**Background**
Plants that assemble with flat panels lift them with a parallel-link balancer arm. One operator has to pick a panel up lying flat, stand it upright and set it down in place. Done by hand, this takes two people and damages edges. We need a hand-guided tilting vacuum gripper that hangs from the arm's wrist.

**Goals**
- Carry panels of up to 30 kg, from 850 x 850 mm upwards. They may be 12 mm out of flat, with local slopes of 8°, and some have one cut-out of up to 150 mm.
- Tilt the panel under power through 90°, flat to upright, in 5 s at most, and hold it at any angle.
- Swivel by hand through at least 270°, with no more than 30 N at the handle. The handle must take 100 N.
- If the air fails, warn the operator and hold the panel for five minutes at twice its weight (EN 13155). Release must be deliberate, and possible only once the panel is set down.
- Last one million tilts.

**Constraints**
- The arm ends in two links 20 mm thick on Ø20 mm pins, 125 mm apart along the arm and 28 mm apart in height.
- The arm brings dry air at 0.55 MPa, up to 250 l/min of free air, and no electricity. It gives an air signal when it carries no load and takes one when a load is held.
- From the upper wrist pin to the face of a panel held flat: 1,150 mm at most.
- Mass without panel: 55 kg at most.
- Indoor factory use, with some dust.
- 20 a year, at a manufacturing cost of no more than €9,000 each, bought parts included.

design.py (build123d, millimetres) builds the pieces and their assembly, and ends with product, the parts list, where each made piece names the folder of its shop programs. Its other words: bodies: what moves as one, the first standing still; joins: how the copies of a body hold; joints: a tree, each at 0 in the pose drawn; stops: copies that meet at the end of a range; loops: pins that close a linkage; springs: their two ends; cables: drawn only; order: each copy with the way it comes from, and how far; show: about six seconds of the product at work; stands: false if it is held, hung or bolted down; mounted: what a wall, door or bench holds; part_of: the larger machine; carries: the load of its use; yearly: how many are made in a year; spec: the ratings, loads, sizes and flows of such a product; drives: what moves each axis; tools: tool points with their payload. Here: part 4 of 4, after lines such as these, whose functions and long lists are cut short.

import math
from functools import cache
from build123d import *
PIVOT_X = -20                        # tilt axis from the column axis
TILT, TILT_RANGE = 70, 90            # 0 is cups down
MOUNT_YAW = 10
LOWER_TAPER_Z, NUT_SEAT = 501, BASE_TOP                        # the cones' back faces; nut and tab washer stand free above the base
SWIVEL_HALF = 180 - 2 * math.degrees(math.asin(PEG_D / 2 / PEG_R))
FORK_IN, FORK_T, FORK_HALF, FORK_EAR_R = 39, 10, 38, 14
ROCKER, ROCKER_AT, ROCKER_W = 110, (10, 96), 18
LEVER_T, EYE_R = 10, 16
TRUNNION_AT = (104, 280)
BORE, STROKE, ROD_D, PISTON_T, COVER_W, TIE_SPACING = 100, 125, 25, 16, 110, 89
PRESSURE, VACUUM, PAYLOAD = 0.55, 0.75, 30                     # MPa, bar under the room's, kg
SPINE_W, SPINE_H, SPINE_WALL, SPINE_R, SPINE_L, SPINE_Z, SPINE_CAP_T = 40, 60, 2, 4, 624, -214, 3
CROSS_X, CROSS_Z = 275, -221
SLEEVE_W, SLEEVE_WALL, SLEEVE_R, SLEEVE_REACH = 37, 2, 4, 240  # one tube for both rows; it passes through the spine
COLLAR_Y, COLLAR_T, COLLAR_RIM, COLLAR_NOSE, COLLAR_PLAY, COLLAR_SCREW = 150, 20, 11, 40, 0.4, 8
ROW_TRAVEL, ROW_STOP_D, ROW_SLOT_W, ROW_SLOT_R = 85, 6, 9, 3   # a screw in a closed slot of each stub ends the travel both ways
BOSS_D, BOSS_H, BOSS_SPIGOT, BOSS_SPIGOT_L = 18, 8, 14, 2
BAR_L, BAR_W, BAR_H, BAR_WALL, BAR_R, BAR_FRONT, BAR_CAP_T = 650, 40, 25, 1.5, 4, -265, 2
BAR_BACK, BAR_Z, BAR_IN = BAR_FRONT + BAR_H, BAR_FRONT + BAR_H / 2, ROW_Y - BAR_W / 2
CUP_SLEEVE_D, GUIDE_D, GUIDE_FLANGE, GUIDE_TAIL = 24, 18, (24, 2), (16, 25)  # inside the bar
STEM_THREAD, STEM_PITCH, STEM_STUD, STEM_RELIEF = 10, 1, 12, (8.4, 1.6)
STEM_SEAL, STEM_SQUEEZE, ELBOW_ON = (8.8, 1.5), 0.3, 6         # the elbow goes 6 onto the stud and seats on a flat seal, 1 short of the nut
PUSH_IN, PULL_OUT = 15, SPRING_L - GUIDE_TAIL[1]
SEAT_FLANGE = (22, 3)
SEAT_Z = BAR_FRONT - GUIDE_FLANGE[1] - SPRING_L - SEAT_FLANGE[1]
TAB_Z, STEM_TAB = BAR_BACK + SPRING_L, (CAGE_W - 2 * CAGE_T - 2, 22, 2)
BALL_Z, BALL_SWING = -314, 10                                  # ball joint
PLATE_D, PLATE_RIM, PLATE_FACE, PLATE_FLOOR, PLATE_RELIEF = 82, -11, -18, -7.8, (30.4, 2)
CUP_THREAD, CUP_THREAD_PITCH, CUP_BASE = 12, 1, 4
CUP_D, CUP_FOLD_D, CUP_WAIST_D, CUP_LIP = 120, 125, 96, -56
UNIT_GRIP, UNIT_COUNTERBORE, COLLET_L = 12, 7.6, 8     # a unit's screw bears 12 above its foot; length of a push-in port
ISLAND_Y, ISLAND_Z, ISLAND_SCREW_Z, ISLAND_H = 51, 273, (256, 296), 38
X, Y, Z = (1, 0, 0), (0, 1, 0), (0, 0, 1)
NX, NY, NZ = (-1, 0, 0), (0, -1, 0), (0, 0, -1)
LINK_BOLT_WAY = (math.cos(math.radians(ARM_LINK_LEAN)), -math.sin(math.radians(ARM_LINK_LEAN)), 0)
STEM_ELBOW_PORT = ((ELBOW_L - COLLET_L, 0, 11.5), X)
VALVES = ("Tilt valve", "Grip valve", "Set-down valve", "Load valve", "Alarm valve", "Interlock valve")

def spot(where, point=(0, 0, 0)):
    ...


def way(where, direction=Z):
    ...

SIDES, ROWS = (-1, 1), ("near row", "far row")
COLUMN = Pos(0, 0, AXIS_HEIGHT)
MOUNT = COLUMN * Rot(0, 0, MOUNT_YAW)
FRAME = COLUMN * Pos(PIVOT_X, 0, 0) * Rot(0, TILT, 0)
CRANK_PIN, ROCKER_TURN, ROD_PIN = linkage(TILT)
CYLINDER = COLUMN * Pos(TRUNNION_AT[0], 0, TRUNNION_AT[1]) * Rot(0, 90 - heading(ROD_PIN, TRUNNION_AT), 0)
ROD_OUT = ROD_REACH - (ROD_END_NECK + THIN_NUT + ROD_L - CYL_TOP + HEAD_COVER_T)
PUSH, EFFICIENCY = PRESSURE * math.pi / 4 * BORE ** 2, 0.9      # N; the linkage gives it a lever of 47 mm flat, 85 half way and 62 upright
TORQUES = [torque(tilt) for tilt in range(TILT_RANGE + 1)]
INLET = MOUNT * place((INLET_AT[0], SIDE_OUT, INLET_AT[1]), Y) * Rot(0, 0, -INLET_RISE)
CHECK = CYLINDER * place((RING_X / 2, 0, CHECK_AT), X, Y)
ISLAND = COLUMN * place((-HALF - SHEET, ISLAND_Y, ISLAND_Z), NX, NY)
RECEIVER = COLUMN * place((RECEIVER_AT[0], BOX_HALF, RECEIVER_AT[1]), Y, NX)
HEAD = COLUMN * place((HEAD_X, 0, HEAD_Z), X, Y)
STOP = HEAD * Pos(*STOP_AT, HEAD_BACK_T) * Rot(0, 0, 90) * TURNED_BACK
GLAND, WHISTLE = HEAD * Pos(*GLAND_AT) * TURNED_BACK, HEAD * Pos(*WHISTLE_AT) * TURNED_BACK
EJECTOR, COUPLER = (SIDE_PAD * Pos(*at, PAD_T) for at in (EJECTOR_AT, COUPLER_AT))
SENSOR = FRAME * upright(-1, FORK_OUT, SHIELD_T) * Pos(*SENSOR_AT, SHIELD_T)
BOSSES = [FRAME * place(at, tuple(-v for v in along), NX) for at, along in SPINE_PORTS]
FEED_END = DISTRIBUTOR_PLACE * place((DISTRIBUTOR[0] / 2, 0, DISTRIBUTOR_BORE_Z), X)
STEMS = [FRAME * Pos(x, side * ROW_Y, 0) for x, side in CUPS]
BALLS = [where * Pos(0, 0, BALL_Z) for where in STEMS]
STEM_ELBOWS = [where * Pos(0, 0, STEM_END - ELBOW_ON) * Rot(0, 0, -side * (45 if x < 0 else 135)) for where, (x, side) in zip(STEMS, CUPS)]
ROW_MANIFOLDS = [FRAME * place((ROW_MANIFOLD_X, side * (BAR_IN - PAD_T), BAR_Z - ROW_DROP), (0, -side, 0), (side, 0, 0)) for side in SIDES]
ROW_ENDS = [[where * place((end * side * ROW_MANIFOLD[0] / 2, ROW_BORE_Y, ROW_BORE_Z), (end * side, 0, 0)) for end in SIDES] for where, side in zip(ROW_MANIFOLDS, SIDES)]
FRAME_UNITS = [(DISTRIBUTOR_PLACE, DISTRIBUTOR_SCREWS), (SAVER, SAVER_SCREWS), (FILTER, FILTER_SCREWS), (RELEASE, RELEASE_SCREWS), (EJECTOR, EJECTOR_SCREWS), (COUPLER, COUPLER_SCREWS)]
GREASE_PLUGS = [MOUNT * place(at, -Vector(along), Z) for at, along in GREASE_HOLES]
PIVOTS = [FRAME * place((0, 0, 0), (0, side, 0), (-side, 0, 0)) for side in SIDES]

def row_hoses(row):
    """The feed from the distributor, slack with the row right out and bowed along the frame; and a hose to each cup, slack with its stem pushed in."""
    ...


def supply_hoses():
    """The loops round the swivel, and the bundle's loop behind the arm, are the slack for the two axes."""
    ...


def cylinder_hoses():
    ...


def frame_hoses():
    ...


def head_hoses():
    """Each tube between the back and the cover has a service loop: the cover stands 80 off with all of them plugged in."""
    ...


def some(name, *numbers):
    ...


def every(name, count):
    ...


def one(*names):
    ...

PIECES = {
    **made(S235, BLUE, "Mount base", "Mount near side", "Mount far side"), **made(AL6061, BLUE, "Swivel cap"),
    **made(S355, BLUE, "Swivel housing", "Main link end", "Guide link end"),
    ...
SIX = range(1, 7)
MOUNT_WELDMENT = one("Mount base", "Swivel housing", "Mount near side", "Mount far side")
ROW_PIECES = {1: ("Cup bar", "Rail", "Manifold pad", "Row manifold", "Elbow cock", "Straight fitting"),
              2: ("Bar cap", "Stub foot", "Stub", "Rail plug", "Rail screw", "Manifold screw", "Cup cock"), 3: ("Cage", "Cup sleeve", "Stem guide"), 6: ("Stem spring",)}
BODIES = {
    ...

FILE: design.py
    "column": one("Spindle", "Stop peg", "Tab washer", "Locknut", "Column tube", "Nut plate", "Grip bar", "Column flange", "Foot plate", "Pivot tube", "Stop lug", "Down stop bolt", "Tilt shaft", "Linkage pin",
                  "Near guard", "Far guard", "Guard floor", "Valve box", "Filter regulator", "Valve sub-base", *VALVES, "Air receiver", "Box cover", "Head back", "Head cover", "Loop grip",
                  "Lever valve", "Lever handle", "Stop valve", "Stop knob", "Vacuum gauge", "Multi connector", "Connector nut", "Alarm whistle")
    + [copy for name in ("Taper bearing cone", "Doubler", "Cheek", "Wing", "Up stop bolt", "Column grommet", "Box grommet", "Pivot shim", "Bracket dowel", "Shaft spacer", "Tilt bearing inner", "End plate", "End screw", "Pin clip", "Thrust washer",
                         "Trunnion bracket", "Trunnion bush", "Back clinch nut", "Side clinch nut", "Sub-base screw", "Receiver screw", "Button shroud", "Outrigger tube", "Grip screw") for copy in every(name, 2)]
    + [copy for name in ("Bracket screw", "Rivet nut", "Head clinch nut", "Guard post", "Guard screw", "Box screw", "Cover clinch nut", "Cover screw", "Head screw", "Outrigger tab", "Outrigger screw", "Tab screw") for copy in every(name, 4)]
    + every("Spindle screw", 6) + every("Stop nut", 3) + every("Valve screw", 2 * len(VALVES)) + every("Regulator screw", 3) + every("Head nut", 5) + every("Button valve", 3) + every("Panel nut", 4),
    "frame": one("Arm web", "Near shield", "Far shield", "Arm flange", "Spine flange", "Spine", "Front strip", "Side pad", "Clip pad", "Hose clip", "Clip screw", "Pilot elbow", "Distributor",
                 "Air saving switch", "Vacuum filter", "Release valve", "Ejector", "Silencer", "Frame coupler", "Grip switch")
    + [copy for name in ("Tilt bearing outer", "Bearing housing", "Circlip", "Fork plate", "Flange dowel", "Gusset", "Spine cap", "Port boss", "Cross sleeve") for copy in every(name, 2)]
    + [copy for name in ("Housing screw", "Flange screw", "Clamp collar", "Gib screw", "Gib nut", "Row stop screw") for copy in every(name, 4)]
    + every("Clamp screw", 8) + some("Straight fitting", 3) + every("Elbow fitting", 5) + every("Unit screw", 14) + some("Linkage pin", 3) + some("Pin clip", 5, 6) + some("Thrust washer", 5, 6),
    **{body: [f"{name}-{row * each + k + 1}" for each, names in ROW_PIECES.items() for name in names for k in range(each)] for row, body in enumerate(ROWS)},
    "link": every("Link plate", 2) + every("Link bush", 4) + every("Rod spacer", 2) + one("Link tube") + some("Linkage pin", 2) + some("Pin clip", 3, 4) + some("Thrust washer", 3, 4),
    "near rocker": some("Rocker", 1) + some("Rocker bush", 1, 2),
    "far rocker": some("Rocker", 2) + some("Rocker bush", 3, 4),
    "barrel": one("Cylinder barrel", "Pilot check valve") + every("Throttle", 2) + every("Check valve screw", 2),
    "rod": one("Piston rod", "Rod end", "Rod nut"),
    **{f"stem {n}": [f"{name}-{n}" for name in ("Stem", "Spring seat", "Stem tab", "Stem nut", "Stem elbow", "Stem seal")] for n in SIX},
    **{f"cup {n}": [f"{name}-{n}" for name in ("Backing plate", "Ball collar", "Ball seal", "Suction cup", "Hollow screw", "Felt filter")] for n in SIX},
}


def joined(kind, hub, copies):
    return [[copy, hub, kind] for copy in copies]


def paired(kind, first, second, count):
    return [[f"{first}-{n}", f"{second}-{n}", kind] for n in range(1, count + 1)]

# Frames are MAG fillet welded, the spine gas-tight, also round its sleeves; stainless tubes and the guard's seams are TIG welded.
# Pads and doublers are stitch-welded, clear of their holes; the nut plate is plug-welded; the cup sleeves' welds are dressed flush.
# A side frame is welded with its stubs clamped in the spine's sleeves, so that they slide there afterwards.
# Medium thread-locker goes on every screw, stud and collar that has no lock nut, and thread seal on the gas threads.
JOINS = (
    joined("weld", "Mount base-1", MOUNT_WELDMENT[1:]) + joined("glue", "Mount near side-1", one("Label plate")) + joined("press", "Swivel housing-1", one("Lip seal") + every("Taper bearing cup", 2))
    + joined("press", "Main link end-1", some("Wrist bush", 1)) + joined("press", "Guide link end-1", some("Wrist bush", 2)) + paired("press", "Swivel bumper", "Bumper core", 1)
    + joined("weld", "Column tube-1", one("Nut plate", "Column flange", "Foot plate", "Stop lug") + every("Doubler", 2) + every("Wing", 2) + some("Guard post", 1, 3)) + joined("weld", "Column flange-1", every("Doubler", 2))
    + joined("weld", "Foot plate-1", every("Cheek", 2) + some("Guard post", 2, 4)) + joined("weld", "Pivot tube-1", every("Cheek", 2))
    + joined("snap", "Column tube-1", every("Column grommet", 2) + every("Box grommet", 2)) + joined("crimp", "Column tube-1", every("Rivet nut", 4))
    + joined("press", "Valve box-1", every("Cover clinch nut", 4) + every("Back clinch nut", 2) + every("Side clinch nut", 2)) + joined("press", "Head back-1", every("Head clinch nut", 4))
    + paired("press", "Tilt bearing outer", "Bearing housing", 2) + paired("snap", "Circlip", "Bearing housing", 2) + paired("press", "Trunnion bush", "Trunnion bracket", 2)
    + paired("press", "Bracket dowel", "Trunnion bracket", 2)
    + [[f"Pin clip-{n}", f"Linkage pin-{(n + 1) // 2}", "snap"] for n in SIX]
    + [[f"{bush}-{n}", f"{lever}-{(n + 1) // 2}", "press"] for bush, lever in (("Rocker bush", "Rocker"), ("Link bush", "Link plate")) for n in range(1, 5)]
    + joined("weld", "Link tube-1", every("Link plate", 2))
    + joined("weld", "Arm flange-1", every("Fork plate", 2) + one("Arm web")) + joined("weld", "Arm web-1", every("Fork plate", 2))
    + joined("weld", "Fork plate-1", one("Near shield")) + joined("weld", "Fork plate-2", one("Far shield")) + joined("press", "Arm flange-1", every("Flange dowel", 2))
    + joined("weld", "Spine flange-1", every("Gusset", 2))
    + joined("weld", "Spine-1", every("Gusset", 2) + every("Spine cap", 2) + every("Port boss", 2) + every("Cross sleeve", 2) + one("Front strip", "Side pad", "Clip pad"))
    + [[f"{name}-{n}", f"Cup bar-{(n + 1) // 2}", "weld"] for name in ("Bar cap", "Stub foot") for n in range(1, 5)]
    + [[f"{name}-{n}", f"Cup bar-{(n + 2) // 3}", "weld"] for name in ("Cage", "Cup sleeve") for n in SIX]
    + paired("weld", "Stub", "Stub foot", 4) + paired("weld", "Manifold pad", "Cup bar", 2) + [[f"Rail plug-{n}", f"Rail-{(n + 1) // 2}", "weld"] for n in range(1, 5)]
    + paired("press", "Stem guide", "Cup sleeve", 6) + paired("press", "Felt filter", "Hollow screw", 6) + paired("weld", "Near guard", "Far guard", 1) + joined("weld", "Guard floor-1", one("Near guard", "Far guard"))
    + [[f"Outrigger tab-{n}", f"Outrigger tube-{(n + 1) // 2}", "weld"] for n in range(1, 5)]
)


def pin_at(pin, y=0):
    return spot(COLUMN, (pin[0], y, pin[1]))


def hinge(name, on, moves, pin, y=0, **more):
    return {"name": name, "type": "hinge", "on": on, "moves": moves, "at": pin_at(pin, y), "axis": list(Y), **more}


SWIVEL_RANGE = [round(MOUNT_YAW - SWIVEL_HALF, 1), round(MOUNT_YAW + SWIVEL_HALF, 1)]
ROCKER_Y = FORK_IN + LEVER_T / 2
JOINTS = [
    {"name": "swivel", "type": "hinge", "on": "base", "moves": "column", "at": spot(COLUMN, (0, 0, LOWER_TAPER_Z)), "axis": list(Z), "range": SWIVEL_RANGE, "holds_by": "hand"},
    hinge("tilt", "column", "frame", (PIVOT_X, 0), range=[-TILT, TILT_RANGE - TILT]),
    hinge("crank pin", "frame", "link", CRANK_PIN),
    hinge("near rocker", "column", "near rocker", ROCKER_AT, -ROCKER_Y),
    hinge("far rocker", "column", "far rocker", ROCKER_AT, ROCKER_Y),
    hinge("trunnion", "column", "barrel", TRUNNION_AT),
    {"name": "stroke", "type": "slide", "on": "barrel", "moves": "rod", "at": spot(CYLINDER), "axis": way(CYLINDER, NZ), "range": [round(-ROD_OUT, 2), round(STROKE - ROD_OUT, 2)]},
    *[{"name": body, "type": "slide", "on": "frame", "moves": body, "at": spot(FRAME, (0, side * COLLAR_Y, CROSS_Z)), "axis": [0, side, 0], "range": [-ROW_TRAVEL, 0],
       "holds_by": [f"Clamp screw-{4 * row + 1}", f"Stub-{2 * row + 1}"]} for row, (body, side) in enumerate(zip(ROWS, SIDES))],
    *[{"name": f"stem {n}", "type": "slide", "on": ROWS[n > 3], "moves": f"stem {n}", "at": spot(STEMS[n - 1], (0, 0, BAR_Z)), "axis": way(FRAME), "range": [-PULL_OUT, PUSH_IN]} for n in SIX],
    *[{"name": f"ball {n}", "type": "ball", "on": f"stem {n}", "moves": f"cup {n}", "at": spot(BALLS[n - 1]), "axis": way(FRAME), "range": [-BALL_SWING, BALL_SWING],
       "holds_by": [f"Ball seal-{n}", f"Stem-{n}"]} for n in SIX],
]


def put(copies, where=COLUMN, direction=None, travel=40):
    copies = [copies] if isinstance(copies, str) else copies
    return {"put": copies, "from": way(where, direction), "travel": travel} if direction else {"put": copies}


def group(name, *steps):
    return {"group": name, "steps": list(steps)}


def both_sides(name, where=COLUMN, travel=40, each=1):
    """The near copies come from -y and the far ones from +y."""
    return [put(some(name, *range(k * each + 1, (k + 1) * each + 1)), where, (0, side, 0), travel) for k, side in enumerate(SIDES)]


def screwed(copy, where, screws, travel=90):
    return [put(copy, where, Z, travel), put(screws, where, Z, travel)]


def cup_mount(n):
    """The collar goes over the stem before the spring seat; the stem then enters its guide from the front."""
    def f(name, direction, travel=40):
        return put(f"{name}-{n}", FRAME, direction, travel)
    return [f("Stem guide", NZ, 60), put(f"Stem spring-{2 * n}", FRAME, Z, 30) | {"path": [way(FRAME, (0, 0, 26)), way(FRAME, (0, (1 if n > 3 else -1) * 50, 0))]},
            put(f"Stem tab-{n}", FRAME, (0, 1 if n > 3 else -1, 0), 40),
            group(f"stem {n}", put(f"Backing plate-{n}"), f("Ball seal", Z), f("Stem", Z), f("Ball collar", Z, 130), f("Spring seat", Z, 110), put(f"Stem spring-{2 * n - 1}", FRAME, Z, 110),
                  f("Suction cup", NZ), f("Hollow screw", NZ, 70), f("Felt filter", NZ, 60)),
            put(f"@stem {n}", FRAME, NZ, 120),
            group(f"elbow {n}", put(f"Stem elbow-{n}"), f("Stem seal", NZ)),
            *[{"put": [copy], "path": [way(FRAME, (0, 0, lift + 1)), way(FRAME, (0, (1 if n > 3 else -1) * 60, 0))]} for copy, lift in ((f"Stem nut-{n}", STEM_STUD), (f"@elbow {n}", ELBOW_ON))]]


def side_frame(row):
    side, ends, cups = SIDES[row], (2 * row + 1, 2 * row + 2), range(3 * row + 1, 3 * row + 4)
    inboard, where = (0, -side, 0), ROW_MANIFOLDS[row]
    return [
        group(f"side frame {row + 1}", put(f"Cup bar-{row + 1}"), put(some("Cup sleeve", *cups), FRAME, Z), *[put(f"Bar cap-{n}", FRAME, (end, 0, 0)) for n, end in zip(ends, SIDES)],
              put(some("Cage", *cups), FRAME, Z), put(some("Stub foot", *ends), FRAME, inboard), put(some("Stub", *ends), FRAME, inboard), put(f"Manifold pad-{row + 1}", FRAME, inboard),
              group(f"manifold {row + 1}", put(f"Row manifold-{row + 1}"), *[put(f"Cup cock-{n}", at, Z, 20) for n, at in zip(ends, ROW_ENDS[row])]),
              *screwed(f"@manifold {row + 1}", where, some("Manifold screw", *ends)), put([f"Elbow cock-{row + 1}", f"Straight fitting-{row + 1}"], where, Z),
              *[step for n in cups for step in cup_mount(n)],
              group(f"rail {row + 1}", put(f"Rail-{row + 1}"), put(some("Rail plug", *ends), FRAME, NZ)), put(f"@rail {row + 1}", FRAME, Z, 60), put(some("Rail screw", *ends), FRAME, NZ, 60)),
        put(some("Clamp collar", *ends), FRAME, (0, side, 0), 110), put(f"@side frame {row + 1}", FRAME, (0, side, 0), 170), put(some("Row stop screw", *ends), FRAME, NZ),
        put(some("Gib nut", *ends), FRAME, Z, 20), put(some("Gib screw", *ends), FRAME, Z),
        *[put(some("Clamp screw", 2 * n - 1, 2 * n), FRAME, (end, 0, 0)) for n, end in zip(ends, SIDES)],
    ]


def pinned(k):
    """Pin k, and its two clips."""
    return [put(f"Linkage pin-{k}", COLUMN, NY, 120), put(some("Pin clip", 2 * k - 1, 2 * k), COLUMN, NX, 25)]


ORDER = [
    put("Mount base-1"), put("Swivel housing-1", MOUNT, NZ), put(one("Mount near side", "Mount far side"), MOUNT, Z),
    put("Taper bearing cup-1", MOUNT, NZ), put("Taper bearing cup-2", MOUNT, Z, 130), put("Taper bearing cone-1", MOUNT, NZ), put("Lip seal-1", MOUNT, NZ),
    *[put(copy, where, Z) for copy, where in zip(one("Fill plug", "Grease plug"), GREASE_PLUGS)],
    put("Bumper core-1", MOUNT, NZ), put("Bumper screw-1", MOUNT, NZ), put("Swivel bumper-1", MOUNT, NZ),
    group("column",
          put("Foot plate-1"), put(every("Cheek", 2), COLUMN, NZ), put("Pivot tube-1", COLUMN, NZ, 60), put("Column tube-1", COLUMN, Z), put("Nut plate-1", COLUMN, Z, 130), put("Column flange-1", COLUMN, Z),
          *both_sides("Doubler"), *both_sides("Wing"), put("Stop lug-1", COLUMN, X), *both_sides("Guard post", each=2),
          put(every("Rivet nut", 4), COLUMN, NX), put(every("Column grommet", 2), COLUMN, X),
          put(every("Stop nut", 3), COLUMN, NZ, 20), put(every("Up stop bolt", 2) + one("Down stop bolt"), COLUMN, NZ),
          put("Spindle-1", COLUMN, Z), put(every("Spindle screw", 6), COLUMN, Z), put("Stop peg-1", COLUMN, Z)),
    # A hook spanner holds the locknut between the side plates while the column is turned to set the bearings; then a tab is bent up.
    put("@column", COLUMN, NZ, 130), put("Taper bearing cone-2", COLUMN, Z, 130), put("Tab washer-1", COLUMN, Z, 130), put("Locknut-1", COLUMN, Z, 130),
    put("Swivel cap-1", MOUNT, Z, 120), put(every("Cap screw", 2), MOUNT, Z, 120),
    *[step for n, name in enumerate(("Main link end", "Guide link end"), 1) for step in (
        group(f"link end {n}", put(f"{name}-1"), put(f"Wrist bush-{n}", MOUNT, NY)), put(f"@link end {n}", MOUNT, Z, 110))],
    put(every("Wrist thrust washer", 4), MOUNT, Z, 90), put(every("Wrist spacer", 4), MOUNT, Z, 90), put(every("Wrist pin", 2), MOUNT, NY, 130),
    *[put(some(name, k, k + 2), MOUNT, (0, side, 0)) for name in ("Wrist washer", "Wrist nut") for k, side in zip((1, 2), SIDES)],
    put("Link bolt-1", MOUNT, (-LINK_BOLT_WAY[0], 0, -LINK_BOLT_WAY[1]), 20), put("Label plate-1", MOUNT, NY), *screwed("Supply coupler-1", INLET, every("Coupler screw", 2)),
    group("arm",
          put("Arm flange-1"), put("Arm web-1", FRAME, Z), *both_sides("Fork plate", FRAME), put("Near shield-1", FRAME, NY), put("Far shield-1", FRAME, Y), put(every("Flange dowel", 2), FRAME, NZ),
          group("spine", put("Spine-1"), put("Spine cap-1", FRAME, NX), put("Spine cap-2", FRAME, X), *[put(f"Port boss-{k + 1}", at, Z) for k, at in enumerate(BOSSES)],
                put("Front strip-1", FRAME, NZ), put("Side pad-1", FRAME, NY), put("Clip pad-1", FRAME, Z), put(every("Cross sleeve", 2), FRAME, NY, SLEEVE_REACH + SPINE_W), *both_sides("Gusset", FRAME), put("Spine flange-1", FRAME, Z)),
          put("@spine", FRAME, NZ), put(every("Flange screw", 4), FRAME, NZ)),
    put("@arm", FRAME, NZ, 160), put("Tilt shaft-1", COLUMN, NY, 140), *both_sides("Pivot shim"), *both_sides("Shaft spacer"),
    *[step for n, where in zip((1, 2), PIVOTS) for step in (
        group(f"pivot bearing {n}", put(f"Bearing housing-{n}"), put([f"Tilt bearing outer-{n}", f"Tilt bearing inner-{n}"], where, Z), put(f"Circlip-{n}", where, Z)),
        put(f"@pivot bearing {n}", where, Z), put(some("Housing screw", 2 * n - 1, 2 * n), where, Z), put(f"End plate-{n}", where, Z), put(f"End screw-{n}", where, Z))],
    group("link", put("Link tube-1"), *both_sides("Link plate"), *both_sides("Link bush", each=2)), put("@link", COLUMN, X, 80), put(some("Thrust washer", 5, 6), COLUMN, NZ), *pinned(3),
    *[step for n, side in zip((1, 2), SIDES) for step in (group(f"rocker {n}", put(f"Rocker-{n}"), put(some("Rocker bush", 2 * n - 1, 2 * n), COLUMN, (0, side, 0))),
                                                         put(some("Thrust washer", n, n + 2), COLUMN, (0, side, 0)), put(f"@rocker {n}", COLUMN, (0, side, 0)))],
    *pinned(1),
    group("cylinder", put(one("Cylinder barrel", "Piston rod")), put("Rod nut-1", CYLINDER, NZ), put("Rod end-1", CYLINDER, NZ), put(every("Throttle", 2), CYLINDER, X),
          *screwed("Pilot check valve-1", CHECK, every("Check valve screw", 2)),
          *[step for n, side in zip((1, 2), SIDES) for step in (group(f"bracket {n}", put(f"Trunnion bracket-{n}"), put(f"Trunnion bush-{n}", COLUMN, (0, side, 0)), put(f"Bracket dowel-{n}", COLUMN, NX)), put(f"@bracket {n}", COLUMN, (0, side, 0)))]),
    put("@cylinder", COLUMN, X, 120), put(every("Bracket screw", 4), COLUMN, NX), put(every("Rod spacer", 2), COLUMN, X), *pinned(2),
    *[step for k, (name, where) in enumerate(zip(("Distributor", "Air saving switch", "Vacuum filter", "Release valve", "Ejector", "Frame coupler", "Grip switch"), [at for at, _ in FRAME_UNITS] + [SENSOR]))
      for step in screwed(f"{name}-1", where, some("Unit screw", 2 * k + 1, 2 * k + 2)) + ([put("Straight fitting-3", FEED_END, Z, 20)] if k == 0 else [])],
    *screwed("Hose clip-1", FRAME, "Clip screw-1", 20), put("Silencer-1", EJECTOR, NY), put("Elbow fitting-1", BOSSES[0], Z), put(some("Elbow fitting", 2, 3, 4, 5) + one("Pilot elbow"), FRAME, NZ),
    group("box", put("Valve box-1"), put(some("Cover clinch nut", 1, 2), COLUMN, Z, 10), put(some("Cover clinch nut", 3, 4), COLUMN, NZ, 10), put(every("Back clinch nut", 2), COLUMN, X),
          put(every("Side clinch nut", 2), COLUMN, NY, 10),
          {"put": one("Valve sub-base"), "path": [[-COLLET_L - 1, 0, 0], [0, -ISLAND_Y, 0], [-80, 0, 0]]}, put(every("Sub-base screw", 2), ISLAND, Z, 80)),
    put("@box", COLUMN, NX, 60), put(every("Box screw", 4) + every("Box grommet", 2), COLUMN, NX, 100),
    *screwed(one(*VALVES), ISLAND, every("Valve screw", 2 * len(VALVES)), 50), *screwed("Air receiver-1", RECEIVER, every("Receiver screw", 2)),
    put("Filter regulator-1", COLUMN, NX, 70), put(every("Regulator screw", 3), COLUMN, NY),
    put("Box cover-1", COLUMN, NX, 80), put(some("Cover screw", 1, 2), COLUMN, NZ), put(some("Cover screw", 3, 4), COLUMN, Z),
    *[step for n, side in zip((1, 2), SIDES) for step in (
        group(f"outrigger {n}", put(f"Outrigger tube-{n}"), put(some("Outrigger tab", 2 * n - 1, 2 * n), COLUMN, X)), put(f"@outrigger {n}", COLUMN, (0, side, 0), 110))],
    put(every("Outrigger screw", 4), COLUMN, NX),
    group("head back", put("Head back-1"), put(some("Head clinch nut", 1, 2), COLUMN, Z, 10), put(some("Head clinch nut", 3, 4), COLUMN, NZ, 10)),
    put("@head back", HEAD, Z), put(every("Tab screw", 4), COLUMN, NX), put("Alarm whistle-1", COLUMN, NX, 20), put(every("Head nut", 5), HEAD, Z),
    put("Multi connector-1", GLAND, Z), put("Connector nut-1", HEAD, Z), put("Stop valve-1", HEAD, Z), put("Panel nut-3", STOP, Z), put("Stop knob-1", STOP, Z),
    put("Button valve-3", HEAD, Z), put("Button shroud-2", HEAD, NZ, 20),
    group("head cover", put("Head cover-1"), put("Loop grip-1", HEAD, Z), put("Grip bar-1", HEAD, NZ, 60), put(every("Grip screw", 2), HEAD, NZ, 60), put("Vacuum gauge-1", HEAD, Z), put("Panel nut-4", HEAD, NZ, 60),
          put(every("Button valve", 2) + one("Lever valve"), HEAD, NZ, 100), put(every("Panel nut", 2) + one("Button shroud"), HEAD, Z, 60), put("Lever handle-1", HEAD, Z)),
    put("@head cover", HEAD, Z, 60), put(some("Head screw", 1, 2), COLUMN, NZ), put(some("Head screw", 3, 4), COLUMN, Z),
    *side_frame(0), *side_frame(1),
    group("guard", put("Near guard-1"), put("Far guard-1", COLUMN, Y), put("Guard floor-1", COLUMN, NZ)), put("@guard", COLUMN, X, 150), *both_sides("Guard screw", each=2),
]


def all_stems(travel):
    return {f"stem {n}": travel for n in SIX}


product = {
    "name": "Tilting vacuum gripper for a balancer arm",
    "yearly": 20,
    "part_of": "parallel-link balancer arm",
    "stands": False,
    "mounted": one("Main link end", "Guide link end"),
    "pieces": PIECES,
    "bodies": BODIES,
    "joins": JOINS,
    "joints": JOINTS,
    "loops": [{"between": ["near rocker", "link"], "at": pin_at(ROD_PIN, -ROCKER_Y), "axis": list(Y)},
              {"between": ["far rocker", "link"], "at": pin_at(ROD_PIN, ROCKER_Y), "axis": list(Y)},
              {"between": ["rod", "link"], "at": pin_at(ROD_PIN), "axis": list(Y)}],
    "stops": [{"joint": "swivel", "at": SWIVEL_RANGE[1], "between": ["Stop peg-1", "Swivel bumper-1"]},
              {"joint": "swivel", "at": SWIVEL_RANGE[0], "between": ["Stop peg-1", "Swivel bumper-1"]},
              {"joint": "tilt", "at": TILT_RANGE - TILT, "between": ["Fork plate-1", "Up stop bolt-1"]},
              {"joint": "tilt", "at": -TILT, "between": ["Link tube-1", "Down stop bolt-1"]},
              *[{"joint": body, "at": at, "between": [f"Stub-{2 * row + 1}", f"Row stop screw-{2 * row + 1}"]} for row, body in enumerate(ROWS) for at in (-ROW_TRAVEL, 0)],
              *[{"joint": f"stem {n}", "at": at, "between": [f"{name}-{n}", f"Stem guide-{n}"]} for n in SIX for name, at in (("Spring seat", PUSH_IN), ("Stem tab", -PULL_OUT))]],
    "springs": [{"copy": f"Stem spring-{2 * n - 1 + k}", "from": [ROWS[n > 3], spot(STEMS[n - 1], (0, 0, fixed))], "to": [f"stem {n}", spot(STEMS[n - 1], (0, 0, moving))]}
                for n in SIX for k, (fixed, moving) in enumerate(((BAR_FRONT - GUIDE_FLANGE[1], SEAT_Z + SEAT_FLANGE[1]), (BAR_BACK, TAB_Z)))],
    # Rated is the least torque of the swing, with the cups down; upright, where weight and payload ask about 150 N m, it gives 240.
    # There is no friction brake: two pilot check valves shut the air in
    "drives": [{"joint": "tilt", "by": one("Cylinder barrel", "Piston rod"), "rated": math.floor(min(TORQUES)), "peak": math.floor(max(TORQUES)), "speed": 22, "brake": True}],
    "tools": [{"on": "Suction cup-2", "at": spot(FRAME, (0, 0, BALL_Z + CUP_LIP)), "payload_kg": PAYLOAD}],
    # The tool is all pneumatic. Supply: 0.55 MPa from the host arm, 200 l/min of free air at most.
    # Across the swivel: 10 mm, supply coupler > filter regulator > sub-base; and a two-core tube, "load held" to the balancer and "set down" from it.
    # Seven-core tube to the head: supply, raise, lower, grip, release, gauge, alarm.
    # Tilt, 8 mm: lever > tilt valve > pilot check valve > throttles > cylinder (90 l/min over a 4 s tilt).
    # Grip: the button sets the grip valve, which feeds the ejector (6 mm, 100 l/min) and both vacuum switches, and sets the alarm valve.
    # Vacuum, -65 to -75 kPa: ejector > spine (1.15 l) > release valve > filter > distributor > row manifolds > cocks > stems > cups.
    # Nothing throttles or bleeds between the switches and the cups: one open cup keeps the vacuum under -65 kPa, and a cup that is not used is shut off tight.
    # The air saving switch shuts the ejector off at -75 kPa. At -65 kPa the grip switch sets the load valve, which gives "load held" until the next release.
    # Alarm: supply > check valve > air receiver > alarm valve > interlock valve > whistle. Only the grip switch's signal holds the interlock valve shut,
    # so once gripped the whistle sounds when either the vacuum or the supply is short; the receiver alone blows it for about 15 s.
    # Release: back button > front button > set-down valve > grip valve. The set-down valve is open only while the balancer reports that it carries no load.
    # The grip valve's other outlet then resets the alarm and load valves and pilots the release valve, which shuts the spine off and lets the room's air into the cups.
    # The stop valve feeds the lever and all buttons: pressed, it vents them, the tilt valve centres, the pilot checks shut, and the vacuum stays on.
    # If the supply fails, the pilot checks keep the tilt, the load valve's check keeps "load held", and the ejector's check keeps the vacuum.
    # Each tool is leak-tested to 0.1 l/min: its 2 l then lose 25 kPa in five minutes (EN 13155), and at -40 kPa the cups still press with 2.7 kN.
    "cables": supply_hoses() + cylinder_hoses() + frame_hoses() + row_hoses(0) + row_hoses(1) + head_hoses(),
    "order": ORDER,
    "show": [{"move": {"tilt": -TILT}, "seconds": 1.8}, {"move": all_stems(12), "seconds": 0.5}, {"move": all_stems(-PULL_OUT), "seconds": 0.5},
             {"move": {"tilt": TILT_RANGE - TILT}, "seconds": 2.2}, {"move": {"swivel": 60}, "seconds": 1.2}, {"move": {"swivel": 0, "tilt": 0, **all_stems(0)}, "seconds": 1.2}],
    "carries": [{"on": every("Stem", 6), "newtons": PAYLOAD * 10}],
    "spec": {"grams": 50000,
             "work": [{"drive": "stroke", "by": "fluid", "out": "tilt", "travel": TILT_RANGE, "newtons": -PAYLOAD * 10 * (BALL_Z + CUP_LIP), "rated": round(PUSH)}],
             # These two passages, the reservoir and one stem, are under vacuum; bar is the difference to the room
             "flows": [{"of": "air", "bar": VACUUM, "in": spot(BOSSES[1], (0, 0, BOSS_H / 2)), "out": spot(BOSSES[0], (0, 0, BOSS_H / 2)), "bore": 5},
                       {"of": "air", "bar": VACUUM, "in": spot(BALLS[1], (0, 0, PLATE_FACE - CUP_BASE)), "out": spot(STEM_ELBOWS[1], STEM_ELBOW_PORT[0]), "bore": 5}]},
}
